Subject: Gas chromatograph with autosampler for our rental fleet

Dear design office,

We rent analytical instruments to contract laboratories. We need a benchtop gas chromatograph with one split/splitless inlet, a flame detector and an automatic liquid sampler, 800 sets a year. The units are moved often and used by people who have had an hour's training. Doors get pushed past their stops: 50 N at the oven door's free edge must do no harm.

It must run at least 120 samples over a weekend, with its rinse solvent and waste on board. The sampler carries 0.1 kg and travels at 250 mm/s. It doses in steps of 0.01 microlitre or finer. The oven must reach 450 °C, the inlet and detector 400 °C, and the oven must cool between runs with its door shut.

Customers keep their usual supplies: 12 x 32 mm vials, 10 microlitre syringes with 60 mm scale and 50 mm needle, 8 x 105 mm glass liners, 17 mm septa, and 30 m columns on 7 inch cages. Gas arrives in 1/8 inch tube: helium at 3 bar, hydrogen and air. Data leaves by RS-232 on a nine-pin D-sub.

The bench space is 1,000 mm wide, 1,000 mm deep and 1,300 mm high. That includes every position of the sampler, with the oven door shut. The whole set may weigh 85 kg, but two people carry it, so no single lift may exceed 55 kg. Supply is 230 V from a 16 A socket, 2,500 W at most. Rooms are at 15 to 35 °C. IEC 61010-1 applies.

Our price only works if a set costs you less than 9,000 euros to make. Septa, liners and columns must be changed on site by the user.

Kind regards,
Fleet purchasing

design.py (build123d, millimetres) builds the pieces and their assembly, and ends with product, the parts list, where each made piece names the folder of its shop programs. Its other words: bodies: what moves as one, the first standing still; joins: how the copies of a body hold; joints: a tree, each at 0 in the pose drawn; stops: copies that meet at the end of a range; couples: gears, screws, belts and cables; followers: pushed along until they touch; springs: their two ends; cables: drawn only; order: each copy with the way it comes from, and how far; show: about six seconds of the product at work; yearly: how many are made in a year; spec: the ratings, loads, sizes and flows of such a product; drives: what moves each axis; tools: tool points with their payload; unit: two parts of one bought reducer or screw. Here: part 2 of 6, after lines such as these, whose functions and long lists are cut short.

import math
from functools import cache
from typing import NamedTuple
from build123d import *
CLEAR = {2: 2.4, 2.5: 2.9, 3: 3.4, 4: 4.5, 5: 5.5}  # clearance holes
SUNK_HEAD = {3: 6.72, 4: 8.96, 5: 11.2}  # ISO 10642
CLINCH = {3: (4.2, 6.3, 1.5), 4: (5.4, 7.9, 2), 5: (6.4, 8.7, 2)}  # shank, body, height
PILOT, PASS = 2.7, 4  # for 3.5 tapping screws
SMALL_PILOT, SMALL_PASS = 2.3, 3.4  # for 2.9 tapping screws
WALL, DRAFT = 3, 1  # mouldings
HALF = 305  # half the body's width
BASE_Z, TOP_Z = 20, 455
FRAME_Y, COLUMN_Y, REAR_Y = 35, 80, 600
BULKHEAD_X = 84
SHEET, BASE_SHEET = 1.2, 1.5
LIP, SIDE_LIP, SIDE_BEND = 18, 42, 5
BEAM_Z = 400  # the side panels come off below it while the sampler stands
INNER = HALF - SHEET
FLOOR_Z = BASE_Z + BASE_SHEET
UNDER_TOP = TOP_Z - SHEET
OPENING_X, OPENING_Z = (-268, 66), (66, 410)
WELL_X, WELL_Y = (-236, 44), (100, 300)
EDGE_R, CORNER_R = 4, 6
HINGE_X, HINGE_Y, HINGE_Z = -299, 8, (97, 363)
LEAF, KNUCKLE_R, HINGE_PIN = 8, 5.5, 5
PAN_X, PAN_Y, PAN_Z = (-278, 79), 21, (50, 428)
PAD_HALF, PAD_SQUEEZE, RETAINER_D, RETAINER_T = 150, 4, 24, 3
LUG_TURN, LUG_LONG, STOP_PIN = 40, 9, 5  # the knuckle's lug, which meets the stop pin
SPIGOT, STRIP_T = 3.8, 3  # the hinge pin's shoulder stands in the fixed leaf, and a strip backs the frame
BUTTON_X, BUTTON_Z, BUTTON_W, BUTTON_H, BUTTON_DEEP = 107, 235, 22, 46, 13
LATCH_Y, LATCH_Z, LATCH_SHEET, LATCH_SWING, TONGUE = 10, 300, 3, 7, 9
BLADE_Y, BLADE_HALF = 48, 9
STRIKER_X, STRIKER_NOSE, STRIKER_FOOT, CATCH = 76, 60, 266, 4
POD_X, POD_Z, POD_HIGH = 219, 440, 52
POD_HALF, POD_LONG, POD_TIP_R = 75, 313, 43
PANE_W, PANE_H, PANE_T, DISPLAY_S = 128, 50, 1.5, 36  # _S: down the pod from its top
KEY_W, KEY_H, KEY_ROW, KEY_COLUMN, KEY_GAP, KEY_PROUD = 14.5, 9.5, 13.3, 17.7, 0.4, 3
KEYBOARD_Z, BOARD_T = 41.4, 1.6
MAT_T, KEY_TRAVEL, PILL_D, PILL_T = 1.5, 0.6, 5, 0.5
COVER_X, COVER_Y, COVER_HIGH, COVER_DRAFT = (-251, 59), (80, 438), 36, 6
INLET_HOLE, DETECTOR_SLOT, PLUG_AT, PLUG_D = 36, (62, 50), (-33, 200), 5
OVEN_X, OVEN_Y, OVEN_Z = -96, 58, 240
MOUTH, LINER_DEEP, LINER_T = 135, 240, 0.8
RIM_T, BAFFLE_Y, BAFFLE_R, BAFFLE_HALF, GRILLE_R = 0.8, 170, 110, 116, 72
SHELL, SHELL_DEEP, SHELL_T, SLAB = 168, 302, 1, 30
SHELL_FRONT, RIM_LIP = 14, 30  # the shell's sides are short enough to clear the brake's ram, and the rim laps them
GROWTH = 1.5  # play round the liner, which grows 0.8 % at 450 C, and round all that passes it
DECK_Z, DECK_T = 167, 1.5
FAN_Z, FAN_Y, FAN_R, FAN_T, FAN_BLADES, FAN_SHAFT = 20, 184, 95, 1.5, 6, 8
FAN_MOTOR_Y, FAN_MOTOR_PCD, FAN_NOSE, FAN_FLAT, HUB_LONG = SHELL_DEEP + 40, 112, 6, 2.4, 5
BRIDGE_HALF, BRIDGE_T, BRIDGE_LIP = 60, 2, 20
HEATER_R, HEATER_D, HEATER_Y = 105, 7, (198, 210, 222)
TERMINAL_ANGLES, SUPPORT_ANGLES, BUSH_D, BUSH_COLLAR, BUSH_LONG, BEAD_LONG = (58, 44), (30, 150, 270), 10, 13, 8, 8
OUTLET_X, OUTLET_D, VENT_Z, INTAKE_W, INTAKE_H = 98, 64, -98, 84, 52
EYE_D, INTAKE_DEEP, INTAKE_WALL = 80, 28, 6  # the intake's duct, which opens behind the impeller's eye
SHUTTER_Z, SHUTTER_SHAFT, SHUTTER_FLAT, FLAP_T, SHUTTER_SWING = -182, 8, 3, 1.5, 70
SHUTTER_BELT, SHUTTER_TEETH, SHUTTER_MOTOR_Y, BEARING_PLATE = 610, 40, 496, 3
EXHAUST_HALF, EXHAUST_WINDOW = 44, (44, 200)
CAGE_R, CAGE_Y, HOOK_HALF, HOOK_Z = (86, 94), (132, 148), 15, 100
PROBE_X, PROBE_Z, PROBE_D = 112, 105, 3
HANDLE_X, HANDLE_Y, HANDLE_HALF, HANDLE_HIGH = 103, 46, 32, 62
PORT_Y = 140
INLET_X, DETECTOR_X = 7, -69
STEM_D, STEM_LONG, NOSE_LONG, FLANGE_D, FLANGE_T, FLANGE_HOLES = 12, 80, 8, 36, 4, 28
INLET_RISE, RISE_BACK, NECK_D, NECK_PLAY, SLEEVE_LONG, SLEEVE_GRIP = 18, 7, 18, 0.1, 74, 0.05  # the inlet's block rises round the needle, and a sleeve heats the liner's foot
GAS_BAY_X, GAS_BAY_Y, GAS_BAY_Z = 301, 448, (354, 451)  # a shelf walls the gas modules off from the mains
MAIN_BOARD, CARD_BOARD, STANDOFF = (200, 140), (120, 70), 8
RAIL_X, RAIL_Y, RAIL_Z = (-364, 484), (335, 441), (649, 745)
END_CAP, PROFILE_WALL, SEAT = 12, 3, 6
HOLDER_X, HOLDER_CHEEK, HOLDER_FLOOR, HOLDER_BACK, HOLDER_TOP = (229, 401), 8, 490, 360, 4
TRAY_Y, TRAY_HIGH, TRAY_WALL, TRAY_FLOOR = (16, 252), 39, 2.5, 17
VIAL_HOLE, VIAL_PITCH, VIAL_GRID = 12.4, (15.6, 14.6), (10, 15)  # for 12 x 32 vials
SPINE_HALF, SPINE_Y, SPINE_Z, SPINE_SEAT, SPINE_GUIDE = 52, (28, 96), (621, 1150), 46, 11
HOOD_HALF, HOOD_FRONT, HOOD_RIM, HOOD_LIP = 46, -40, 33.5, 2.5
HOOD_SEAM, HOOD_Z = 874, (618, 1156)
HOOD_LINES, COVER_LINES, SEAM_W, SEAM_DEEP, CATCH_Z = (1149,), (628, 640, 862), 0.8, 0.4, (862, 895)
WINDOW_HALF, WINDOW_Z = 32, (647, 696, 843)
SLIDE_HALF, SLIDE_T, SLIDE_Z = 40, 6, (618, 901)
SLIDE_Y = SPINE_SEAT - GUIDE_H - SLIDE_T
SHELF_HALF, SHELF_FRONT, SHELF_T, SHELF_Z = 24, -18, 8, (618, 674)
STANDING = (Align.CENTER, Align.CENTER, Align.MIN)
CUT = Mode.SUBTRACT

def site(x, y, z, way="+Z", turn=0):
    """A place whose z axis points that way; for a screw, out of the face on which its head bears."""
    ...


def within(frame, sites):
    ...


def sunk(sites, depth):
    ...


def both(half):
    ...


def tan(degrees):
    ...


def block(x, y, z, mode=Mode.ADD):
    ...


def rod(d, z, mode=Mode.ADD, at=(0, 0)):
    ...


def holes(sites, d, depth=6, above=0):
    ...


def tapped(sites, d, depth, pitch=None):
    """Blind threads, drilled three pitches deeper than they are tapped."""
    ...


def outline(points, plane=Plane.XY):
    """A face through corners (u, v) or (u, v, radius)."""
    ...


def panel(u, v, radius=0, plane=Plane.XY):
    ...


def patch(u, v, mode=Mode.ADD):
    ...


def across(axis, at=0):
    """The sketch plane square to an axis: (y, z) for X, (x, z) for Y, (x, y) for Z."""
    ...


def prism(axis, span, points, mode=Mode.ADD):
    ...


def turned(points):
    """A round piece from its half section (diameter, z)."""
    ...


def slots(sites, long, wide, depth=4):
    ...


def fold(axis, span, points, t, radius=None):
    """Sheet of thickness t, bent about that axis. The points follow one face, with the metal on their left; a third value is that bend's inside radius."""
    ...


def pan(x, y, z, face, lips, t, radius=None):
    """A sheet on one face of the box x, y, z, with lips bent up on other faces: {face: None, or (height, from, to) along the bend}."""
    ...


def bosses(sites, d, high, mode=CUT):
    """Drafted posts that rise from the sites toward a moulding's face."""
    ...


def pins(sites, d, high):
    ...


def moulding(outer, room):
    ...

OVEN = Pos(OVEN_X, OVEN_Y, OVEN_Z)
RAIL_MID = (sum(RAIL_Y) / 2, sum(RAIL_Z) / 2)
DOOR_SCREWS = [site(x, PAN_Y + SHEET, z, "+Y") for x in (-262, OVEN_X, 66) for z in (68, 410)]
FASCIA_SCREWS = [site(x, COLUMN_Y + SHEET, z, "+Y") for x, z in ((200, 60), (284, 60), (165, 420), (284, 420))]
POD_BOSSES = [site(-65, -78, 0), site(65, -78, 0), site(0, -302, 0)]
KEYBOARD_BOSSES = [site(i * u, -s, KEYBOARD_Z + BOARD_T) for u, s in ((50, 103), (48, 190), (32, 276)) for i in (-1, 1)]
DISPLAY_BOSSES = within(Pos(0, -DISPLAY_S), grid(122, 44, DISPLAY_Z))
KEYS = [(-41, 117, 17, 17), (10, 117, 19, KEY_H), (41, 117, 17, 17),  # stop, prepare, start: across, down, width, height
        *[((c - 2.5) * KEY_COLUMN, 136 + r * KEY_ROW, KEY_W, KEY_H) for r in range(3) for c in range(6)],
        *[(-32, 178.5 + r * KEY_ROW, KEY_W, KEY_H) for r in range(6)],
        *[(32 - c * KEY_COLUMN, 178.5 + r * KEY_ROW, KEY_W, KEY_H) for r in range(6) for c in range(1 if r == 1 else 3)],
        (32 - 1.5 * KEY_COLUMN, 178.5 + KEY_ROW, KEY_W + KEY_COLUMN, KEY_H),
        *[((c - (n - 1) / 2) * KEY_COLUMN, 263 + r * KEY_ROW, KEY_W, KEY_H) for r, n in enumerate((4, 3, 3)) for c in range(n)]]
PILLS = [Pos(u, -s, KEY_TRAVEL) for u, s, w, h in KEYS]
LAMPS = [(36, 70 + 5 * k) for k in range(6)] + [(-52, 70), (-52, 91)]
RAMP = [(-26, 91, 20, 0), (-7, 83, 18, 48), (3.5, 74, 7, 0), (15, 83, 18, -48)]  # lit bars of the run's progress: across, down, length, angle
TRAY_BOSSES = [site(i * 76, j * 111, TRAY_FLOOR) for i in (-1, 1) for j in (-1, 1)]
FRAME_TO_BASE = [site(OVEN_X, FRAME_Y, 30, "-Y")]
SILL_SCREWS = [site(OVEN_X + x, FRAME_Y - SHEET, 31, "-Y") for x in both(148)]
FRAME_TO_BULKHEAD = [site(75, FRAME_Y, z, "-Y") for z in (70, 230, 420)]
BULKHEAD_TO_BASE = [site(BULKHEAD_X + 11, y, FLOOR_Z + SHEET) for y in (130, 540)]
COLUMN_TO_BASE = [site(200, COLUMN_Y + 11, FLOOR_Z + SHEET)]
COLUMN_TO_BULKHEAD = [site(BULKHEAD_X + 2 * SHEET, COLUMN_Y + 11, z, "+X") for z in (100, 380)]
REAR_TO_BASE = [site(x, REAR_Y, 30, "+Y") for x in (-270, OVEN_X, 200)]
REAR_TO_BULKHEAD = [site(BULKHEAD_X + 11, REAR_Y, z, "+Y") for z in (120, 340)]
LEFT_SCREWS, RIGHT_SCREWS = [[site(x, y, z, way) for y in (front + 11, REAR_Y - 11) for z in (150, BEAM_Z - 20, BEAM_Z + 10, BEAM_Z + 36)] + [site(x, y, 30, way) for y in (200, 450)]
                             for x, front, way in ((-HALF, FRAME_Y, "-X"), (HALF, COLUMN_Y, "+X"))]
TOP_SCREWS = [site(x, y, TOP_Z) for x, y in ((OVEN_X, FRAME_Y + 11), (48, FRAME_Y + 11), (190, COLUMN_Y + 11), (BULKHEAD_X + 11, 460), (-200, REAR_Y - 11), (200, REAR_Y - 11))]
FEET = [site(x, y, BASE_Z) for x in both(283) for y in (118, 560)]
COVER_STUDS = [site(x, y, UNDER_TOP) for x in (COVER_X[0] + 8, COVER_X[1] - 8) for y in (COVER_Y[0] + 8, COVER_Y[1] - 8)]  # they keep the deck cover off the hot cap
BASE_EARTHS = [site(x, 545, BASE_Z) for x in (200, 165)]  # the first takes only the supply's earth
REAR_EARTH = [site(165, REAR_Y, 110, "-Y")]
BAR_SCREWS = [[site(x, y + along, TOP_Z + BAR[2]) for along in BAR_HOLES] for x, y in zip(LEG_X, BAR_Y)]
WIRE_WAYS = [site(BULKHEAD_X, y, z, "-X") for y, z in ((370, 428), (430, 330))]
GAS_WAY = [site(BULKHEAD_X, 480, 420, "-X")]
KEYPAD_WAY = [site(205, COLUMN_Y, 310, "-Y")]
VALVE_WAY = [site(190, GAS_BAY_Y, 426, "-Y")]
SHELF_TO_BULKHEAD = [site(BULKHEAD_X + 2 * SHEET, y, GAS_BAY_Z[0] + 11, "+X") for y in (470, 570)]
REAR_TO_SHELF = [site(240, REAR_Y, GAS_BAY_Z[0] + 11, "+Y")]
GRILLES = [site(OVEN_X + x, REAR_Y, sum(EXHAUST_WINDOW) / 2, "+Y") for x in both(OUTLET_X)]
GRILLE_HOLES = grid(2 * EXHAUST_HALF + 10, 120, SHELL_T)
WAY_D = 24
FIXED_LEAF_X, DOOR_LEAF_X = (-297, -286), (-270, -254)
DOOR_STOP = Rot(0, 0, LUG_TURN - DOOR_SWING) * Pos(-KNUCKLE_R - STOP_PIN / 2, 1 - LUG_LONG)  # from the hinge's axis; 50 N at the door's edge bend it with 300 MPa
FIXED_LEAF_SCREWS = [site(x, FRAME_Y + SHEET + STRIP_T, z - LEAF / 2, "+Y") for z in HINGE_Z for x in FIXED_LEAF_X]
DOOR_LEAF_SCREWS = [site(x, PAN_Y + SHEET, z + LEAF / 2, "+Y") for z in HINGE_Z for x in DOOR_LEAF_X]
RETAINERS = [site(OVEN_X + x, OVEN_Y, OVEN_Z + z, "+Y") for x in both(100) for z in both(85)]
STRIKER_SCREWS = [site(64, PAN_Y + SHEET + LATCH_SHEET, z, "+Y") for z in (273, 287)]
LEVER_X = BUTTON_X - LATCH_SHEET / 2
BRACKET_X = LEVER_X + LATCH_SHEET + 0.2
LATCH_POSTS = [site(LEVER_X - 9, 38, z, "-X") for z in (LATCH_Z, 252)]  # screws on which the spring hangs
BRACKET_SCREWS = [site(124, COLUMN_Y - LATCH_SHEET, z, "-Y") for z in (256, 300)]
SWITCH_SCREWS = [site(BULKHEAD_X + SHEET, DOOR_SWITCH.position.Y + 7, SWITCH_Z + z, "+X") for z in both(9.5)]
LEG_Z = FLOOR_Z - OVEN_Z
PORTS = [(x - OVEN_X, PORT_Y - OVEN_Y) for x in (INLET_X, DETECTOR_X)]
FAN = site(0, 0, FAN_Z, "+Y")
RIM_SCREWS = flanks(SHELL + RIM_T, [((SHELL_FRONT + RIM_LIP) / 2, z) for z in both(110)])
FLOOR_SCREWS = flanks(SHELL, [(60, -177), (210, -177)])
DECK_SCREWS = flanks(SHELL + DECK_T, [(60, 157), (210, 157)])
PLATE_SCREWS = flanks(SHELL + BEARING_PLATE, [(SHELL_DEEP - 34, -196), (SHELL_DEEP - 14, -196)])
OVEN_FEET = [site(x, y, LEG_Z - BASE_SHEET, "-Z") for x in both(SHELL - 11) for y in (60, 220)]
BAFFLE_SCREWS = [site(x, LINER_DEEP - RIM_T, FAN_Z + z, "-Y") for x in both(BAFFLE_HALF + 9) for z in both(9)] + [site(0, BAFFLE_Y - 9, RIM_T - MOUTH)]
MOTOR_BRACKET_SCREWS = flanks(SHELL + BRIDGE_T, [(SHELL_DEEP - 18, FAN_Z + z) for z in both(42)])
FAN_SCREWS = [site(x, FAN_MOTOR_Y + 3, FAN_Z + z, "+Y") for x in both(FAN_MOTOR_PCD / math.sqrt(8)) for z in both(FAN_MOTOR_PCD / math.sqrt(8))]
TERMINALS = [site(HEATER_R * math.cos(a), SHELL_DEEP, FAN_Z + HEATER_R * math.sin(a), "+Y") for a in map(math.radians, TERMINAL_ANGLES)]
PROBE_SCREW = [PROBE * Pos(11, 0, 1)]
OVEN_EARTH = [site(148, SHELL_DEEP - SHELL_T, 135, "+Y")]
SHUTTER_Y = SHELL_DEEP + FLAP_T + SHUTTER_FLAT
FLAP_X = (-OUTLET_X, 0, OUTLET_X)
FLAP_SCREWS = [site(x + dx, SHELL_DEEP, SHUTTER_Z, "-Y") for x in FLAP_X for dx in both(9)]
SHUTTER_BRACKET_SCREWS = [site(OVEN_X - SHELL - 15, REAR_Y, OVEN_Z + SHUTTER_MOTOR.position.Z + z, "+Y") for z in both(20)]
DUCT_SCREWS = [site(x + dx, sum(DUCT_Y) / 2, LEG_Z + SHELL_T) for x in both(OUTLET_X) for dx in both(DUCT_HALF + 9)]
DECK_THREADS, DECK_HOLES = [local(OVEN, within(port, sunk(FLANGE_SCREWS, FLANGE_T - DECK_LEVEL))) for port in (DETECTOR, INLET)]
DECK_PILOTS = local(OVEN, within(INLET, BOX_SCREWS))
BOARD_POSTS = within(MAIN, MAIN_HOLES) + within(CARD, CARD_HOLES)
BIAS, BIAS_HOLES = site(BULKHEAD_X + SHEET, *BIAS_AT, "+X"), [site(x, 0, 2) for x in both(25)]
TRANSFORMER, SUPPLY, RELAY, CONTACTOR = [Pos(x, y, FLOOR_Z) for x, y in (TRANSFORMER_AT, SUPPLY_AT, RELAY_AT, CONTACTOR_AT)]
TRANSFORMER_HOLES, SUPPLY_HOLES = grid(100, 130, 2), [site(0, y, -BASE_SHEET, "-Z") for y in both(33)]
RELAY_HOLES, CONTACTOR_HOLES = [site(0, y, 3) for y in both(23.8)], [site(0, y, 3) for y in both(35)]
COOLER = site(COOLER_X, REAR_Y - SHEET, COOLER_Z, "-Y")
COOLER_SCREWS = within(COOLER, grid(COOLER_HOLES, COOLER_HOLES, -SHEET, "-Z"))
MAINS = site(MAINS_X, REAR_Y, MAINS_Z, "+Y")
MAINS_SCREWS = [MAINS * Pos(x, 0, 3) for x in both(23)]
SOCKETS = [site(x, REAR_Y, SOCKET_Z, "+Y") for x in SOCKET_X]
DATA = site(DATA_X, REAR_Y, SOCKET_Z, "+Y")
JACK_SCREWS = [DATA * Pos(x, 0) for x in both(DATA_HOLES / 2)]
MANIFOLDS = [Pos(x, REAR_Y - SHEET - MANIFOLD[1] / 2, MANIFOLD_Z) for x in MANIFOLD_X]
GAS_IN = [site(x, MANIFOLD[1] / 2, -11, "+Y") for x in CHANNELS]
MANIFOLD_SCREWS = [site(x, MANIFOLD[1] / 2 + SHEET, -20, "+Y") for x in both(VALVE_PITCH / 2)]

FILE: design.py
def shield(inset):
    """The pod's outline: straight at the top, then drawn in along an arc to a round tip."""
    half, tip, waist = POD_HALF - inset, POD_TIP_R - inset, -45
    centre = POD_TIP_R - POD_LONG
    gap, drop = POD_HALF - POD_TIP_R, waist - centre
    turn = 2 * math.atan(gap / drop)
    meet = (tip * math.cos(turn), centre - tip * math.sin(turn))
    with BuildSketch() as shape:
        with BuildLine():
            FilletPolyline((half, waist), (half, -inset), (-half, -inset), (-half, waist), radius=CORNER_R + 1 - inset)
            TangentArc((-half, waist), (-meet[0], meet[1]), tangent=(0, -1))
            ThreePointArc((-meet[0], meet[1]), (0, centre - tip), meet)
            TangentArc(meet, (half, waist), tangent=(math.sin(turn), math.cos(turn)))
        make_face()
    return shape.sketch


def key_shapes(grow, level):
    with BuildSketch(Plane.XY.offset(level)) as keys:
        for u, s, w, h in KEYS:
            with Locations((u, -s)):
                Circle(w / 2 + grow) if w == h else RectangleRounded(w + 2 * grow, h + 2 * grow, 3.5 + grow)
    return keys.sketch


@cache
def pod_outer():
    with BuildPart() as outer:
        extrude(shield(-POD_HIGH * tan(DRAFT)), POD_HIGH, taper=DRAFT)
        fillet(outer.faces().sort_by(Axis.Z)[-1].edges(), WALL)
        extrude(panel(both(PANE_W / 2 + 0.2), (-DISPLAY_S - PANE_H / 2 - 0.2, -DISPLAY_S + PANE_H / 2 + 0.2), 2, across("Z", POD_HIGH - PANE_T)), WALL, mode=CUT)
        level = POD_HIGH - WALL - 0.5
        extrude(panel(both(PANE_W / 2 - 7), (-DISPLAY_S - PANE_H / 2 + 2, -DISPLAY_S + PANE_H / 2 - 2), 2, across("Z", level)), 2 * WALL, mode=CUT)
        extrude(key_shapes(KEY_GAP, level), 2 * WALL, mode=CUT)
        with BuildSketch(across("Z", level)):
            with Locations(*[(u, -s) for u, s in LAMPS]):
                Circle(1.25)
            for u, s, long, angle in RAMP:
                with Locations((u, -s)):
                    SlotOverall(long, 3, rotation=angle)
        extrude(amount=2 * WALL, mode=CUT)
    return outer.part


@cache
def pod_room():
    with BuildPart() as room:
        extrude(shield(WALL - POD_HIGH * tan(DRAFT)), POD_HIGH - WALL, taper=DRAFT)
        bosses(POD_BOSSES, 6.5, POD_HIGH)
        pins(POD_BOSSES, PILOT, 14)
        bosses(KEYBOARD_BOSSES + DISPLAY_BOSSES, 5.5, 12)
        pins(KEYBOARD_BOSSES + DISPLAY_BOSSES, SMALL_PILOT, 6.5)
    return room.part


def make_pod():
    return moulding(pod_outer(), pod_room())


def make_pane():
    with BuildPart() as pane:
        extrude(panel(both(PANE_W / 2), both(PANE_H / 2), 2), PANE_T)
    return pane.part


def keypad_outline(top):
    side = [(58, -top), (56, -170), (52, -200), (43, -250), (36, -284), (27, -296)]
    return side + [(-u, v) for u, v in side[::-1]]


def key_top(w, h, high):
    with BuildPart() as key:
        with BuildSketch():
            Circle(w / 2) if w == h else RectangleRounded(w, h, 3.5)
        extrude(amount=high)
        fillet(key.edges().group_by(Axis.Z)[-1], 1)
    return key.part


@cache
def key_mat_outer():
    high = POD_HIGH - WALL - KEYBOARD_Z - BOARD_T
    with BuildPart() as outer:
        prism("Z", (0, MAT_T), keypad_outline(98))
        for size in sorted({key[2:] for key in KEYS}):
            with Locations(*[(u, -s, MAT_T) for u, s, *other in KEYS if tuple(other) == size]):
                add(key_top(*size, high + WALL + KEY_PROUD - MAT_T))
        with Locations(*[(i * u, -s, MAT_T) for u, s in ((24, 104), (45, 212), (19, 245)) for i in (-1, 1) if (i * u, s) != (19, 245)]):  # pegs that keep it down
            Cylinder(1.5, high - MAT_T, align=STANDING)
        holes([Pos(s.position.X, s.position.Y, high) for s in KEYBOARD_BOSSES], 6, high)
    return outer.part


@cache
def key_mat_room():
    """Each key hangs on a thin web, with a carbon pill moulded in over its contact."""
    with BuildPart() as room:
        extrude(key_shapes(1.2, 0), MAT_T - KEY_TRAVEL)
        with Locations(*PILLS):
            add(make_contact_pill())
    return room.part


def make_key_mat():
    return moulding(key_mat_outer(), key_mat_room())


def oval(inset, level):
    with BuildSketch(Plane.XY.offset(level)) as shape:
        Ellipse(BUTTON_W / 2 - inset, BUTTON_H / 2 - inset)
    return shape.sketch


@cache
def release_button_outer():
    with BuildPart() as outer:
        loft([oval(0, 0), oval(0.3, BUTTON_DEEP)])
        fillet(outer.edges().group_by(Axis.Z)[-1], 1.5)
    return outer.part


@cache
def release_button_room():
    with BuildPart() as room:
        loft([oval(2, 0), oval(2.3, BUTTON_DEEP - 2)])
        extrude(panel(both(LATCH_SHEET / 2 + 1.4), both(11.6), 1), BUTTON_DEEP, taper=-0.6, mode=CUT)
        extrude(panel(both(LATCH_SHEET / 2 + 0.12), both(10.3)), TONGUE, taper=0.55)  # socket for the lever's tongue
    return room.part


def make_release_button():
    return moulding(release_button_outer(), release_button_room())


def deck_cover_body(inset):
    with BuildPart() as body:
        u, v = [(lo + inset, hi - inset) for lo, hi in (COVER_X, COVER_Y)]
        extrude(panel(u, v, 12 - inset), COVER_HIGH - inset, taper=COVER_DRAFT)
        fillet(body.faces().sort_by(Axis.Z)[-1].edges(), EDGE_R - inset)
    return body.part


@cache
def deck_cover_outer():
    with BuildPart() as outer:
        add(deck_cover_body(0))
        with BuildSketch(across("Z", COVER_HIGH - WALL - 1)):
            with Locations((INLET_X, PORT_Y)):
                Circle(INLET_HOLE / 2)
            left, half = DETECTOR_X - 28, DETECTOR_SLOT[1] / 2
            right = left + DETECTOR_SLOT[0]
            add(outline([(left, PORT_Y - half, 2), (right - 14, PORT_Y - half, 6), (right + 2, PORT_Y, 10), (right - 14, PORT_Y + half, 6), (left, PORT_Y + half, 2)]))
            with Locations(PLUG_AT):
                Circle(PLUG_D / 2)
        extrude(amount=2 * WALL, mode=CUT)
        with BuildSketch(across("Z", COVER_HIGH - 1)):  # scored knockouts for a second inlet and for tall detectors
            for grow, mode in ((1.6, Mode.ADD), (0, CUT)):
                with Locations((2 * OVEN_X - INLET_X, PORT_Y)):
                    Circle(14 + grow, mode=mode)
                for x, y, w, deep in ((-8, 360, 53, 86), (2 * OVEN_X + 8, 360, 53, 86), (OVEN_X, 290, 54, 44), (-205, 200, 66, 52)):
                    with Locations((x, y)):
                        RectangleRounded(w + 2 * grow, deep + 2 * grow, 2 + grow, mode=mode)
        extrude(amount=2, mode=CUT)
    return outer.part


def deck_cover_room():
    return deck_cover_body(WALL)


def make_deck_cover():
    return moulding(deck_cover_outer(), deck_cover_room())


def hood_section(inset):
    deep, half = HOOD_RIM - HOOD_FRONT - inset, HOOD_HALF - inset
    nose = half - (deep - half) * tan(DRAFT) - 0.85
    return [(-half, 0), (half, 0), (half - deep * tan(DRAFT), deep, nose), (deep * tan(DRAFT) - half, deep, nose)]


def hood_seams(levels):
    with BuildPart() as seams:
        for level in levels:
            span = (level - SEAM_W / 2, level + SEAM_W / 2)
            prism("Y", span, hood_section(-1))
            prism("Y", span, hood_section(SEAM_DEEP), CUT)
    return seams.part


def hood_body(inset, span, ends):
    """The turret's round-fronted section; ends: how far the lower and upper end are rounded."""
    deep, half = HOOD_RIM - HOOD_FRONT - inset, HOOD_HALF - inset
    with BuildPart() as body:
        prism("Y", span, hood_section(inset))
        lean = deep * tan(DRAFT / 2)
        prism("X", both(half + 1), [(span[0], 0), (span[1], 0), (span[1] - lean, deep + 1), (span[0] + lean, deep + 1)], Mode.INTERSECT)
        for face, radius in zip((body.faces().sort_by(Axis.Y)[k] for k in (0, -1)), ends):
            if radius:
                fillet([e for e in face.edges() if e.center().Z > 1], radius)
    return body.part


def hood_lips(span):
    for side in (-1, 1):
        block(sorted((side * (HOOD_HALF - 2), side * (SPINE_HALF - PROFILE_WALL - 0.3))), span, (0, HOOD_LIP))


@cache
def turret_hood_outer():
    with BuildPart() as outer:
        add(hood_body(0, (HOOD_SEAM, HOOD_Z[1]), (0, 6)))
        add(hood_seams(HOOD_LINES), mode=CUT)
        hood_lips((HOOD_SEAM, SPINE_Z[1] - 0.2))
    return outer.part


def turret_hood_room():
    return hood_body(WALL, (HOOD_SEAM - 5, HOOD_Z[1] - WALL), (0, 3))


def make_turret_hood():
    return moulding(turret_hood_outer(), turret_hood_room())


@cache
def syringe_cover_outer():
    with BuildPart() as outer:
        add(hood_body(0, (HOOD_Z[0], HOOD_SEAM), (3, 0)))
        add(hood_seams(COVER_LINES), mode=CUT)
        hood_lips((SPINE_Z[0], HOOD_SEAM))
        low, shoulder, high = WINDOW_Z
        with BuildSketch(across("Z", 40)):
            with BuildLine():
                Polyline((WINDOW_HALF - 6, shoulder + 10), (WINDOW_HALF, shoulder + 70), (WINDOW_HALF, high), (-WINDOW_HALF, high), (-WINDOW_HALF, shoulder + 70), (6 - WINDOW_HALF, shoulder + 10))
                Bezier((6 - WINDOW_HALF, shoulder + 10), (12 - WINDOW_HALF, low - 20), (WINDOW_HALF - 12, low - 20), (WINDOW_HALF - 6, shoulder + 10))
            make_face()
        extrude(amount=50, dir=(0, 0, 1), mode=CUT)
    return outer.part


@cache
def syringe_cover_room():
    with BuildPart() as room:
        add(hood_body(WALL, (HOOD_Z[0] + WALL, HOOD_SEAM + 5), (0, 0)))
        front, step = HOOD_RIM - SHELF_FRONT + 3, HOOD_RIM - SLIDE_Y + 3
        way = [(SLIDE_HALF + 1.7, 0), (SLIDE_HALF + 1.4, step, 1), (SHELF_HALF + 4, step, 1), (SHELF_HALF + 3, front, 6)]  # for the syringe slide
        prism("Y", (HOOD_Z[0] - 2, HOOD_Z[0] + 6), way + [(-p[0], *p[1:]) for p in way[::-1]])
    return room.part


def make_syringe_cover():
    return moulding(syringe_cover_outer(), syringe_cover_room())


def make_cover_catch():
    """It lies round the spine's right edge, across the seam of the two covers."""
    with BuildPart() as catch:
        side, front = SPINE_HALF, SPINE_Y[0]
        prism("Z", CATCH_Z, [(HOOD_HALF + 0.3, front - 2.5, 1), (side + 1.5, front - 2.5, 3), (side + 1.5, front + 14, 1), (side, front + 14), (side, front, 2), (HOOD_HALF + 0.3, front)])
    return catch.part


RAIL_PORTS = [(RAIL_Y[0] + 6, RAIL_Z[1] - 6), (RAIL_Y[1] - 6, RAIL_Z[1] - 6), (RAIL_MID[0], RAIL_Z[0] + 6)]
CAP_SEATS = [site(y - RAIL_MID[0], z - RAIL_MID[1], 2.5) for y, z in RAIL_PORTS]
CAP_LAMPS = [site(RAIL_Y[0] - RAIL_MID[0], z - RAIL_MID[1], END_CAP / 2, "-X") for z in (703, 696, 685)]


def end_cap_body(inset):
    with BuildPart() as body:
        extrude(panel(both((RAIL_Y[1] - RAIL_Y[0]) / 2 - inset), both((RAIL_Z[1] - RAIL_Z[0]) / 2 - inset), 3.5 - inset), END_CAP - inset, taper=DRAFT)
        if not inset:
            fillet(body.faces().sort_by(Axis.Z)[-1].edges(), 2)
    return body.part


@cache
def end_cap_outer():
    with BuildPart() as outer:
        add(end_cap_body(0))
        bosses(CAP_SEATS, 7.4, END_CAP)
        holes(CAP_SEATS, CLEAR[4], 3)
    return outer.part


@cache
def end_cap_room():
    with BuildPart() as room:
        add(end_cap_body(2.2))
        bosses(sunk(CAP_SEATS, 2.5), 11.4, END_CAP)
    return room.part


def make_end_cap():
    with BuildPart() as cap:
        add(moulding(end_cap_outer(), end_cap_room()))
        holes(CAP_LAMPS[:2], 3, 4)
        holes(CAP_LAMPS[2:], 3.3, 4)  # the stand-by button
    return cap.part


def tray_body(inset):
    with BuildPart() as body:
        extrude(panel(both((HOLDER_X[1] - HOLDER_X[0]) / 2 - inset), both((TRAY_Y[1] - TRAY_Y[0]) / 2 - inset), 4 - inset), TRAY_HIGH - inset, taper=0.7)
        if not inset:
            fillet(body.faces().sort_by(Axis.Z)[-1].edges(), 1)
    return body.part


@cache
def tray_outer():
    with BuildPart() as outer:
        add(tray_body(0))
        with Locations((0, 0, TRAY_HIGH)):
            with GridLocations(*VIAL_PITCH, *VIAL_GRID):
                Hole(VIAL_HOLE / 2, TRAY_WALL + 0.5)
    return outer.part


@cache
def tray_room():
    front = (TRAY_Y[0] - TRAY_Y[1]) / 2
    with BuildPart() as room:
        add(tray_body(TRAY_WALL))
        with BuildSketch(across("Z", TRAY_FLOOR)):  # bosses, joined to the end walls
            with Locations(*[(s.position.X, s.position.Y + math.copysign(4, s.position.Y)) for s in TRAY_BOSSES]):
                SlotCenterToCenter(8, 5.8, rotation=90)
        extrude(amount=TRAY_HIGH, taper=-0.6, mode=CUT)
        pins(TRAY_BOSSES, SMALL_PILOT, 8)
        with BuildSketch(across("Y", front - 2)):  # finger arch
            with BuildLine():
                ThreePointArc((-60, 0), (0, 14), (60, 0))
                Line((60, 0), (-60, 0))
            make_face()
        extrude(amount=TRAY_WALL + 3, dir=(0, 1, 0))
    return room.part


def make_tray():
    return moulding(tray_outer(), tray_room())


# ======== Chassis ========
def make_base_pan():
    with BuildPart() as base:
        pan(both(INNER), (FRAME_Y + SHEET, REAR_Y - SHEET), (BASE_Z, BASE_Z + LIP), "-Z",
            {"-X": None, "+X": (LIP, COLUMN_Y + 6, REAR_Y - 6), "-Y": (LIP, -298, 64), "+Y": None}, BASE_SHEET)
        block((BULKHEAD_X + SHEET, HALF), (0, COLUMN_Y + SHEET), (0, 50), CUT)
        holes(FRAME_TO_BASE + SILL_SCREWS + BULKHEAD_TO_BASE + COLUMN_TO_BASE + REAR_TO_BASE + LEFT_SCREWS + RIGHT_SCREWS + within(OVEN, DUCT_SCREWS)
              + within(RELAY, RELAY_HOLES) + within(CONTACTOR, CONTACTOR_HOLES), PILOT)
        holes(within(OVEN, OVEN_FEET), PASS)
        holes(within(SUPPLY, SUPPLY_HOLES), CLEAR[3])
        holes(FEET + within(TRANSFORMER, TRANSFORMER_HOLES), CLINCH[5][0], above=2)
        holes(BASE_EARTHS, 4, above=2)
    return base.part


def make_front_frame():
    with BuildPart() as frame:
        pan((-INNER, BULKHEAD_X + SHEET), (FRAME_Y, FRAME_Y + LIP), (BASE_Z, UNDER_TOP), "-Y", {"-X": (LIP, 42, 446), "+Z": (LIP, -260, 64)}, SHEET)
        extrude(panel(OPENING_X, OPENING_Z, 3, across("Y", FRAME_Y)), 4, both=True, mode=CUT)
        block((OPENING_X[1] - 1, BULKHEAD_X - 1), (FRAME_Y - 1, FRAME_Y + 4), (STRIKER_FOOT - 4, LATCH_Z + 2), CUT)  # way for the striker, and for changing the door switch
        slots([site(OVEN_X + 38 * k, FRAME_Y, 422, "-Y") for k in range(-4, 5)], 25, 5)
        holes(FRAME_TO_BASE + SILL_SCREWS + FRAME_TO_BULKHEAD, PASS)
        holes(LEFT_SCREWS + TOP_SCREWS, PILOT)
        holes(FIXED_LEAF_SCREWS, CLEAR[4])
    return frame.part


def make_hinge_strip():
    with BuildPart() as strip:
        extrude(panel((-301, OPENING_X[0] - 4), (HINGE_Z[0] - 40, HINGE_Z[1] + 40), 3, across("Y", FRAME_Y + SHEET)), STRIP_T, dir=(0, 1, 0))
        holes(FIXED_LEAF_SCREWS, CLEAR[4])
    return strip.part


def make_door_sill():
    with BuildPart() as sill:
        half = [(158, FRAME_Y), (137, FRAME_Y), (137, 22)]
        fold("Z", (24, 44), [(OVEN_X + x, y) for x, y in half] + [(OVEN_X, 12, 1500)] + [(OVEN_X - x, y) for x, y in half[::-1]], SHEET)
        holes(SILL_SCREWS, PASS)
    return sill.part


def make_bulkhead():
    with BuildPart() as wall:
        front, face = FRAME_Y + SHEET, BULKHEAD_X + SHEET
        run = (LIP, COLUMN_Y + 24, REAR_Y - 22)
        pan((BULKHEAD_X, BULKHEAD_X + LIP), (front + 2 * SHEET, REAR_Y - SHEET), (FLOOR_Z, UNDER_TOP), "-X", {"-Z": run, "+Z": run, "+Y": (LIP, 42, 432)}, SHEET)
        for span in ((42, 256), (330, 446)):
            fold("Z", span, [(face - LIP, front), (face, front), (face, front + 4)], SHEET)
        lifted = Vector(0, BLADE_Y + LATCH_SHEET - LATCH_Y, BLADE_HALF).rotate(Axis.X, LATCH_SWING)
        block((BULKHEAD_X - 1, face + 1), (BLADE_Y - 4, BLADE_Y + 6), (LATCH_Z - BLADE_HALF, LATCH_Z + lifted.Z), CUT)  # its edges stop the latch
        holes(FRAME_TO_BULKHEAD + COLUMN_TO_BULKHEAD + REAR_TO_BULKHEAD + SHELF_TO_BULKHEAD + TOP_SCREWS, PILOT)
        holes(BULKHEAD_TO_BASE, PASS)
        holes(WIRE_WAYS + GAS_WAY, WAY_D)
        holes(BOARD_POSTS, 4.2, STANDOFF + 1)
        holes(SWITCH_SCREWS, SMALL_PASS)
        holes(within(BIAS, BIAS_HOLES), PILOT)
    return wall.part


def make_column_panel():
    with BuildPart() as wall:
        pan((BULKHEAD_X + SHEET, INNER), (COLUMN_Y, COLUMN_Y + LIP), (FLOOR_Z, UNDER_TOP), "-Y",
            {"-X": (LIP, 42, 432), "+X": (LIP, 42, 446), "-Z": (LIP, 106, 296), "+Z": (LIP, 106, 260)}, SHEET)
        holes(COLUMN_TO_BASE + COLUMN_TO_BULKHEAD + FASCIA_SCREWS, PASS)
        holes(RIGHT_SCREWS + BRACKET_SCREWS + TOP_SCREWS, PILOT)
        holes(KEYPAD_WAY, WAY_D)
    return wall.part


def make_gas_shelf():
    """Floor and front wall of the gas bay, which breathes only to the outside and to the open deck"""
    with BuildPart() as shelf:
        left, back = BULKHEAD_X + SHEET, REAR_Y - SHEET
        pan((left, GAS_BAY_X), (GAS_BAY_Y, back), GAS_BAY_Z, "-Z", {"-Y": None, "-X": (LIP, GAS_BAY_Y + 4, back - 6), "+Y": (LIP, left + LIP + 4, GAS_BAY_X)}, SHEET)
        block((HALF - 14, HALF), (GAS_BAY_Y - 1, GAS_BAY_Y + 4), (BEAM_Z - 4, BEAM_Z + 1), CUT)  # passes the side panel's lip
        holes(SHELF_TO_BULKHEAD, PASS)
        holes(REAR_TO_SHELF, PILOT)
        holes(VALVE_WAY, WAY_D)
    return shelf.part


def make_rear_panel():
    with BuildPart() as wall:
        pan(both(INNER), (REAR_Y - LIP, REAR_Y), (BASE_Z, UNDER_TOP), "+Y", {"-X": (LIP, 42, 446), "+X": (LIP, 42, 446), "+Z": (LIP, -260, 260)}, SHEET)
        for x in both(OUTLET_X):  # exhaust
            extrude(panel((OVEN_X + x - EXHAUST_HALF, OVEN_X + x + EXHAUST_HALF), EXHAUST_WINDOW, 4, across("Y", REAR_Y)), 4, both=True, mode=CUT)
        slots([site(OVEN_X, REAR_Y, 60 + 12 * k, "+Y") for k in range(10)], 80, 7)  # intake
        slots([site(OVEN_X + 14 * k, REAR_Y, 400, "+Y", 90) for k in range(-11, 12)], 60, 5)
        slots([site(192 + 12 * k, REAR_Y, 428, "+Y", 90) for k in range(-6, 8)], 36, 6)  # a leak of hydrogen leaves at the top of the gas bay
        slots([COOLER * Pos(0, 9 * k) for k in range(-3, 4)], 58, 6)
        extrude(panel(both(16), both(30), 2, Plane(MAINS)), 4, both=True, mode=CUT)
        extrude(panel(both(9.5), both(5.5), 2, Plane(DATA)), 4, both=True, mode=CUT)
        holes(JACK_SCREWS, 3.2)
        holes(REAR_TO_BASE + REAR_TO_BULKHEAD + REAR_TO_SHELF, PASS)
        holes(COOLER_SCREWS + SHUTTER_BRACKET_SCREWS, CLEAR[4])
        holes(LEFT_SCREWS + RIGHT_SCREWS + TOP_SCREWS + MAINS_SCREWS + [g * s for g in GRILLES for s in GRILLE_HOLES], PILOT)
        holes(SOCKETS, 12.2)
        holes(REAR_EARTH, 4, above=2)
        holes([m * s for m in MANIFOLDS for s in GAS_IN], 12, above=3)
        holes([m * s for m in MANIFOLDS for s in MANIFOLD_SCREWS], CLEAR[4])
    return wall.part


def make_exhaust_grille():
    """It keeps the hot air off the painted panel"""
    with BuildPart() as grille:
        high = EXHAUST_WINDOW[1] - EXHAUST_WINDOW[0]
        extrude(panel(both(EXHAUST_HALF + 10), both(high / 2 + 6), 4), SHELL_T)
        slots([site(11 * k, 0, 0, "+Z", 90) for k in range(-3, 4)], high - 16, 8)
        holes(GRILLE_HOLES, PASS)
    return grille.part


def make_left_beam():
    with BuildPart() as beam:
        pan((-HALF, SIDE_LIP - HALF), (FRAME_Y, REAR_Y), (BEAM_Z, UNDER_TOP), "-X", {"+Z": None}, SHEET, SIDE_BEND)
        holes(LEFT_SCREWS, PASS)
        holes(BAR_SCREWS[0], CLINCH[5][0], 20)
    return beam.part


def make_right_beam():
    with BuildPart() as beam:
        pan((HALF - SIDE_LIP, HALF), (COLUMN_Y, REAR_Y), (BEAM_Z, UNDER_TOP), "+X", {"+Z": None}, SHEET, SIDE_BEND)
        holes(RIGHT_SCREWS, PASS)
        holes(BAR_SCREWS[1], CLINCH[5][0], 20)
    return beam.part


def make_left_panel():
    with BuildPart() as wall:
        pan((-HALF, LIP - HALF), (FRAME_Y, REAR_Y), (BASE_Z, BEAM_Z - 0.5), "-X", {"+Z": (12, FRAME_Y + 22, REAR_Y - 22)}, SHEET)
        holes(LEFT_SCREWS, PASS)
    return wall.part


def make_right_panel():
    with BuildPart() as wall:
        pan((HALF - LIP, HALF), (COLUMN_Y, REAR_Y), (BASE_Z, BEAM_Z - 0.5), "+X", {"+Z": (12, COLUMN_Y + 22, REAR_Y - 22)}, SHEET)
        slots([site(HALF, 140 + 12 * k, 100, "+X", 90) for k in range(14)], 60, 5)  # air for the electrics
        holes(RIGHT_SCREWS, PASS)
    return wall.part


def make_top_cover():
    with BuildPart() as cover:
        half, step = INNER - SIDE_BEND, BULKHEAD_X + SHEET
        with BuildSketch(across("Z", UNDER_TOP)):
            Polygon((-half, FRAME_Y), (step, FRAME_Y), (step, COLUMN_Y), (half, COLUMN_Y), (half, REAR_Y), (-half, REAR_Y), align=None)
            add(panel(WELL_X, WELL_Y, 4), mode=CUT)
            for x in both(85):  # knockouts behind the well, each held at its corners
                with Locations((OVEN_X + x, WELL_Y[1] + 45)):
                    with GridLocations(56, 1, 2, 1):
                        Rectangle(1.5, 78, mode=CUT)
                    with Locations((0, 42)):
                        Rectangle(52, 1.5, mode=CUT)
                with Locations((OVEN_X + x * 1.6, WELL_Y[1] + 90)):
                    Rectangle(2.5, 14, mode=CUT)
                with Locations((OVEN_X + x * 1.75, WELL_Y[1] - 40)):  # slots beside the well
                    Rectangle(5, 40, mode=CUT)
            with Locations((WELL_X[1] + 8, WELL_Y[0] + 24)):
                Rectangle(2.5, 26, mode=CUT)
            with BuildSketch(mode=CUT):  # an obround and a round knockout for tubes, on each side
                for y, long in ((WELL_Y[1] + 122, 42), (WELL_Y[1] + 160, 20)):
                    with Locations(*[(OVEN_X + x, y) for x in both(95)]):
                        RectangleRounded(19, long, 9.4)
                        RectangleRounded(16, long - 3, 7.9, mode=CUT)
                        Rectangle(30, 2, mode=CUT)
            with Locations((OVEN_X, REAR_Y - 40)):  # vents
                with GridLocations(12, 1, 27, 1):
                    SlotOverall(30, 4, rotation=90, mode=CUT)
        extrude(amount=SHEET)
        holes(TOP_SCREWS, PASS)
        holes(BAR_SCREWS[0] + BAR_SCREWS[1], CLEAR[5], 20)
        holes(COVER_STUDS, 3, above=2)
    return cover.part


# ======== Door and latch ========
def make_door_pan():
    with BuildPart() as door:
        pan(PAN_X, (PAN_Y, PAN_Y + 10), PAN_Z, "-Y", {"-Z": None, "+Z": None}, SHEET)
        holes(DOOR_SCREWS, PASS)
        holes(DOOR_LEAF_SCREWS, CLEAR[4])
        holes(STRIKER_SCREWS, PILOT)
        holes(RETAINERS, CLINCH[4][0], OVEN_Y)
    return door.part


def hinge_leaf(points, threads, back, pin, stops):
    with BuildPart() as leaf:
        with BuildSketch() as shape:
            add(outline(points))
            Circle(KNUCKLE_R)
            if not stops:
                fillet(shape.vertices().sort_by_distance((KNUCKLE_R, 0, 0))[0], 3.1)
        extrude(amount=LEAF)
        tapped([site(x - HINGE_X, back, LEAF / 2, "+Y") for x in threads], 4, 9.5 if stops else 8)
        holes([site(0, 0, LEAF)], pin, LEAF)
        if stops:
            holes([site(0, 0, LEAF)], HINGE_PIN + 0.05, SPIGOT)
            holes(sunk(stops, -LEAF), STOP_PIN, LEAF)
    return leaf.part

def make_fixed_leaf():
    back = FRAME_Y - HINGE_Y
    return hinge_leaf([(-KNUCKLE_R, 0), (KNUCKLE_R * 0.8, -KNUCKLE_R * 0.6), (18, 15, 4), (18, back), (-KNUCKLE_R, back)], FIXED_LEAF_X, back, 4, [DOOR_STOP])


def make_door_leaf():
    back = PAN_Y - HINGE_Y
    spread = 2 * math.degrees(math.atan(LUG_LONG / KNUCKLE_R))
    root, tip, heel = [tuple(Vector(-KNUCKLE_R, v).rotate(Axis.Z, LUG_TURN + turn))[:2] for v, turn in ((0, 0), (-LUG_LONG, 0), (0, spread))]
    return hinge_leaf([(KNUCKLE_R, 0), (51, 0, 2), (51, back), (16, back), (-KNUCKLE_R * 0.6, KNUCKLE_R * 0.8), root, (*tip, 0.5), heel], DOOR_LEAF_X, back, HINGE_PIN + 0.05, [])


def make_pad_retainer():
    with BuildPart() as disc:
        turned([(CLEAR[4], 0), (RETAINER_D, 0), (RETAINER_D, 1), (RETAINER_D - 4, RETAINER_T), (SUNK_HEAD[4], RETAINER_T), (CLEAR[4], RETAINER_T - (SUNK_HEAD[4] - CLEAR[4]) / 2)])
    return disc.part


def make_striker():
    with BuildPart() as striker:
        seat, top, nose = PAN_Y + SHEET, LATCH_Z - BLADE_HALF + CATCH, STRIKER_NOSE
        fold("Z", (STRIKER_FOOT, top), [(57, seat), (STRIKER_X + LATCH_SHEET, seat), (STRIKER_X + LATCH_SHEET, nose)], LATCH_SHEET)
        catch, web = BLADE_Y + LATCH_SHEET + 0.8, (STRIKER_X - 1, STRIKER_X + LATCH_SHEET + 1)
        prism("X", web, [(BLADE_Y - 2, top), (BLADE_Y - 2, top - CATCH - 1), (catch, top - CATCH - 1), (catch, top)], CUT)
        prism("X", web, [(catch + 1, top), (nose, top - CATCH - 2), (nose, top)], CUT)  # lead-in that lifts the blade
        slots([s * Rot(0, 0, 90) for s in STRIKER_SCREWS], PASS + 3, PASS)  # to set the depth of the catch
    return striker.part


def make_latch_lever():
    with BuildPart() as lever:
        front, back, low, high = LATCH_Y - 6, LATCH_Y + 6, LATCH_Z - BLADE_HALF, LATCH_Z + BLADE_HALF
        prism("X", (LEVER_X, LEVER_X + LATCH_SHEET), [(front, high, 5), (front, BUTTON_Z + 10), (front - TONGUE, BUTTON_Z + 10), (front - TONGUE, BUTTON_Z - 10),
                                                     (back, BUTTON_Z - 10, 4), (back, low, 3), (BLADE_Y - 4, low), (BLADE_Y - 4, high)])
        fold("Z", (low, high), [(LEVER_X + LATCH_SHEET, BLADE_Y - 5), (LEVER_X + LATCH_SHEET, BLADE_Y + LATCH_SHEET), (STRIKER_X - 2, BLADE_Y + LATCH_SHEET)], LATCH_SHEET)
        holes([site(LEVER_X, LATCH_Y, LATCH_Z, "-X")], HINGE_PIN + 0.2)
        holes(LATCH_POSTS[:1], 3, 16)
    return lever.part


def make_latch_bracket():
    with BuildPart() as bracket:
        fold("Z", (244, 312), [(131, COLUMN_Y), (BRACKET_X, COLUMN_Y), (BRACKET_X, LATCH_Y - 7)], LATCH_SHEET)
        prism("X", (BRACKET_X - 1, BRACKET_X + LATCH_SHEET + 1), [(0, 240), (31, 240), (31, 270), (0, 292)], CUT)
        holes([site(BRACKET_X, LATCH_Y, LATCH_Z, "-X")], 4)
        holes(LATCH_POSTS[1:], 3, 16)
        holes(BRACKET_SCREWS, CLEAR[4])
    return bracket.part


# ======== Oven ========
def rear_openings(y, deep, bush, probe):
    """Heater ends, probe and the two outlets, through one wall"""
    holes([site(s.position.X, y, s.position.Z, "-Y") for s in TERMINALS], bush, deep)
    holes([site(PROBE_X, y, PROBE_Z, "-Y")], probe, deep)
    holes([site(x, y, VENT_Z, "-Y") for x in both(OUTLET_X)], OUTLET_D, deep)


def intake_openings(y, deep):
    """Intake and fan shaft, through one wall"""
    holes([site(0, y, FAN_Z, "-Y")], FAN_SHAFT + 2 * GROWTH, deep)
    extrude(panel(both(INTAKE_W / 2), (VENT_Z - INTAKE_H / 2, VENT_Z + INTAKE_H / 2), 4, across("Y", y)), deep, dir=(0, 1, 0), mode=CUT)


def intake_room(grow=0):
    back = LINER_DEEP + LINER_T
    return both(INTAKE_W / 2 + INTAKE_WALL + grow), (back, back + INTAKE_DEEP + grow), (VENT_Z - INTAKE_H / 2 - INTAKE_WALL - grow, FAN_Z + EYE_D / 2 + INTAKE_WALL + grow)


def make_oven_rim():
    with BuildPart() as rim:
        pan(both(SHELL + RIM_T), (0, RIM_LIP), both(DECK_Z + DECK_T), "-Y", dict.fromkeys(("-X", "+X"), (RIM_LIP, -148, 148)), RIM_T)
        extrude(panel(both(MOUTH), both(MOUTH), 1, across("Y")), 2, both=True, mode=CUT)
        slots([site(0, 0, 0, "-Y", a) * Pos(33 * (k - 3.5), MOUTH + 8) for a in (0, 90, 180, 270) for k in range(8)], 24, 3.5)  # heat breaks
        holes(RIM_SCREWS, PASS)
    return rim.part


def make_liner_wrap():
    with BuildPart() as liner:
        fold("X", both(MOUTH - LINER_T), [(RIM_T, MOUTH), (LINER_DEEP, MOUTH, 14), (LINER_DEEP, -MOUTH), (RIM_T, -MOUTH)], LINER_T, 2 * LINER_T)
        rear_openings(LINER_DEEP - 1, 3, BUSH_COLLAR + 1, PROBE_D + 2 * GROWTH)
        holes([site(0, LINER_DEEP - 1, FAN_Z, "-Y")], EYE_D)
        holes([site(x, y, MOUTH + 2) for x, y in PORTS], STEM_D + 2 * GROWTH)
        holes(BAFFLE_SCREWS, PILOT)
    return liner.part


def make_intake_duct():
    """Welded behind the liner, it leads room air from the intake up to the impeller's eye"""
    with BuildPart() as duct:
        room = intake_room()
        pan(*room, "+Y", dict.fromkeys(("-X", "+X", "-Z", "+Z")), LINER_T)
        intake_openings(room[1][1] - 2, 3)
    return duct.part


def make_liner_side():
    """Its lips are spot welded to the wrap."""
    with BuildPart() as side:
        out = MOUTH + 2 * LINER_T
        pan((MOUTH - 14, MOUTH + LINER_T), (RIM_T, LINER_DEEP + LINER_T), both(out), "+X", {"-Z": (14.6, RIM_T, LINER_DEEP - 3), "+Z": (14.6, RIM_T, LINER_DEEP - 3)}, LINER_T)
    return side.part


def make_oven_shell():
    with BuildPart() as shell:
        fold("Z", (LEG_Z + 2 * SHELL_T, DECK_Z - DECK_T), [(SHELL, SHELL_FRONT), (SHELL, SHELL_DEEP), (-SHELL, SHELL_DEEP), (-SHELL, SHELL_FRONT)], SHELL_T)
        foot = [(SHELL - LIP, LEG_Z), (SHELL, LEG_Z), (SHELL, LEG_Z + 4)]
        for points in (foot, [(-x, z) for x, z in foot[::-1]]):
            fold("Y", (40, 240), points, SHELL_T)
        block(both(SHELL - 14), (SHELL_DEEP - 3, SHELL_DEEP + 1), (LEG_Z, -SHELL - 2), CUT)
        rear_openings(SHELL_DEEP - 2, 3, BUSH_D + 0.4, PROBE_D + 0.4)
        intake_openings(SHELL_DEEP - 2, 3)
        holes(RIM_SCREWS + DECK_SCREWS + PLATE_SCREWS + OVEN_FEET + PROBE_SCREW, PILOT)
        holes(MOTOR_BRACKET_SCREWS, CLINCH[4][0])
        holes(FLOOR_SCREWS, PASS)
        holes(OVEN_EARTH, 4, above=2)
    return shell.part


def make_oven_floor():
    with BuildPart() as floor:
        pan(both(SHELL - SHELL_T), (2, SHELL_DEEP - 4), (-DECK_Z - LIP, -DECK_Z), "+Z", {"-X": None, "+X": None}, SHELL_T)
        holes(FLOOR_SCREWS, PILOT)
    return floor.part


def make_deck():
    with BuildPart() as deck:
        run = (LIP, 20, SHELL_DEEP)
        pan(both(SHELL + DECK_T), (RIM_T + 0.2, SHELL_DEEP), (DECK_Z + DECK_T - LIP, DECK_Z + DECK_T), "+Z", {"-X": run, "+X": run}, DECK_T)
        for (x, y), d in zip(PORTS, (NECK_D + 3, STEM_D + 6)):
            holes([site(x, y, DECK_Z + DECK_T)], d)
        holes([site(-x, y, DECK_Z + DECK_T) for x, y in PORTS[1:]], STEM_D + 6)  # spare detector position
        for k in (-1, 1):  # knockout for a second inlet
            slots([site(-PORTS[0][0] + 26 * k, PORTS[0][1], DECK_Z, "+Z", 90), site(-PORTS[0][0], PORTS[0][1] + 26 * k, DECK_Z)], 46, 2)
        holes(DECK_SCREWS, PASS)
        holes(DECK_THREADS, CLINCH[3][0])
        holes(DECK_HOLES, CLEAR[3])
        holes(DECK_PILOTS, PILOT)
    return deck.part


def make_deck_handle():
    """Spot welded to the deck, at the front of the well."""
    with BuildPart() as handle:
        fold("X", both(HANDLE_HALF), [(-LIP, 0), (0, 0), (0, HANDLE_HIGH)], DECK_T)
        for side in (-1, 1):
            prism("Y", (-4, 2), [(side * HANDLE_HALF, HANDLE_HIGH - 22), (side * HANDLE_HALF, HANDLE_HIGH), (side * (HANDLE_HALF - 12), HANDLE_HIGH)], CUT)
        holes([site(x, 0, HANDLE_HIGH - 7, "+Y") for x in both(12)], 4)
    return handle.part


def make_baffle():
    """A disc with a grille, on two legs and a foot."""
    with BuildPart() as baffle:
        pitch = 9.5
        cells = [((i + j % 2 / 2) * pitch, j * pitch * math.sqrt(0.75)) for i in range(-9, 10) for j in range(-9, 10)]
        with Locations(FAN * Pos(0, 0, BAFFLE_Y)):
            Cylinder(BAFFLE_R, RIM_T, align=STANDING)
        leg = [(GRILLE_R, BAFFLE_Y), (BAFFLE_HALF, BAFFLE_Y), (BAFFLE_HALF, LINER_DEEP - RIM_T), (BAFFLE_HALF + LIP - 2, LINER_DEEP - RIM_T)]
        for points in (leg, [(-x, y) for x, y in leg[::-1]]):
            fold("Z", (FAN_Z - 16, FAN_Z + 16), points, RIM_T)
        fold("X", both(10), [(BAFFLE_Y - LIP + 2, -MOUTH), (BAFFLE_Y + RIM_T, -MOUTH), (BAFFLE_Y + RIM_T, FAN_Z - GRILLE_R)], RIM_T)
        holes(BAFFLE_SCREWS, PASS)
        holes([site(x, BAFFLE_Y, z + FAN_Z, "-Y") for x, z in cells if math.hypot(x, z) < GRILLE_R - 4], 8, RIM_T)
    return baffle.part


def make_column_hanger():
    """Spot welded to the baffle."""
    with BuildPart() as hook:
        fold("X", both(HOOK_HALF), [(BAFFLE_Y - 1, HOOK_Z + 14), (BAFFLE_Y - 1, HOOK_Z), (CAGE_Y[0] - 4, HOOK_Z), (CAGE_Y[0] - 4, HOOK_Z + 9)], 1)
    return hook.part


def vane(half, span, high, t=1):
    """A spoke along x with a flag bent up from its edge."""
    with BuildPart() as arm:
        block((0, span[1]), (-half, half - 2 * t), (0, t))
        fold("X", span, [(half - 3 * t, 0), (half, 0), (half, high)], t)
    return arm.part


def make_impeller():
    with BuildPart() as fan:
        rod(50, (0, FAN_T))
        with PolarLocations(0, FAN_BLADES):
            add(vane(11, (FAN_R - 31, FAN_R), 42, FAN_T))
        with BuildSketch():  # takes the flat of the shaft
            Circle(FAN_NOSE / 2 + 0.1)
            patch(both(4), (FAN_FLAT + 0.1, 4), CUT)
        extrude(amount=FAN_T, mode=CUT)
    return fan.part


def make_impeller_hub():
    with BuildPart() as hub:
        turned([(FAN_NOSE + 0.1, 0), (28, 0), (28, 2), (14, HUB_LONG), (FAN_NOSE + 0.7, HUB_LONG), (FAN_NOSE + 0.1, HUB_LONG - 0.3)])
    return hub.part


def make_heater_support():
    """A fork for the heater's turns, spot welded to the liner"""
    with BuildPart() as support:
        fold("X", (HEATER_R - 7.5, HEATER_R + 12), [(-14, 0), (0.5, 0), (0.5, LINER_DEEP - HEATER_Y[0] + 6)], 1)
        slots([site(HEATER_R, 0, LINER_DEEP - HEATER_Y[-1] + 19.7, "+Y", 90)], 40 + HEATER_D + 0.6, HEATER_D + 0.6, 2)
    return support.part


def make_motor_bracket():
    """A lipped bridge from side to side of the shell. With the motor it rings near 100 Hz, against the fan's 22"""
    with BuildPart() as bracket:
        lip = (BRIDGE_LIP, 4 - SHELL, SHELL - 4)
        pan(both(SHELL + BRIDGE_T), (SHELL_DEEP - 30, FAN_MOTOR_Y), (FAN_Z - BRIDGE_HALF, FAN_Z + BRIDGE_HALF), "+Y", {"-X": None, "+X": None, "-Z": lip, "+Z": lip}, BRIDGE_T)
        holes([FAN * Pos(0, 0, FAN_MOTOR_Y)], 97)
        holes(FAN_SCREWS, CLINCH[5][0])
        holes(MOTOR_BRACKET_SCREWS, CLEAR[4])
    return bracket.part


def flap(shape):
    with BuildPart() as plate:
        extrude(shape, FLAP_T)
        extrude(panel(both(15), (-5, VENT_Z - SHUTTER_Z), 2), FLAP_T)
        holes([site(x, 0, FLAP_T) for x in both(9)], CLEAR[3])
    return plate.part


def make_outlet_flap():
    with BuildSketch() as disc:
        with Locations((0, VENT_Z - SHUTTER_Z)):
            Circle(OUTLET_D / 2 + 4)
    return flap(disc.sketch)


def make_intake_flap():
    return flap(panel(both(INTAKE_W / 2 + 4), (VENT_Z - SHUTTER_Z - INTAKE_H / 2 - 4, VENT_Z - SHUTTER_Z + INTAKE_H / 2 + 4), 5))


def make_shutter_shaft():
    """Its flats, which take the flaps and the pulley's set screw, face up."""
    with BuildPart() as shaft:
        ends = (-SHELL - 22, SHELL + 8)
        with Locations(site(ends[0], 0, 0, "+X")):
            Cylinder(SHUTTER_SHAFT / 2, ends[1] - ends[0], align=STANDING)
        for span in [(x - 16, x + 16) for x in FLAP_X] + [(ends[0], ends[0] + 16)]:
            block(span, both(5), (SHUTTER_FLAT, 5), CUT)
        holes([site(s.position.X, 0, SHUTTER_FLAT) for s in FLAP_SCREWS], 3, SHUTTER_SHAFT)
    return shaft.part


def make_bearing_plate():
    """It is screwed to the shell's leg, below the insulation"""
    with BuildPart() as plate:
        back, low = SHELL_DEEP - 42, SHUTTER_Z - 22
        prism("X", (0, BEARING_PLATE), [(back, low, 5), (SHUTTER_Y + 13, low, 8), (SHUTTER_Y + 13, SHUTTER_Z + 13, 8), (SHUTTER_Y - 13, SHUTTER_Z + 13, 8), (back, SHUTTER_Z - 6, 5)])
        holes([site(BEARING_PLATE, SHUTTER_Y, SHUTTER_Z, "+X")], 12)
        holes(within(Pos(-SHELL, 0, 0), PLATE_SCREWS[2:]), PASS)
    return plate.part
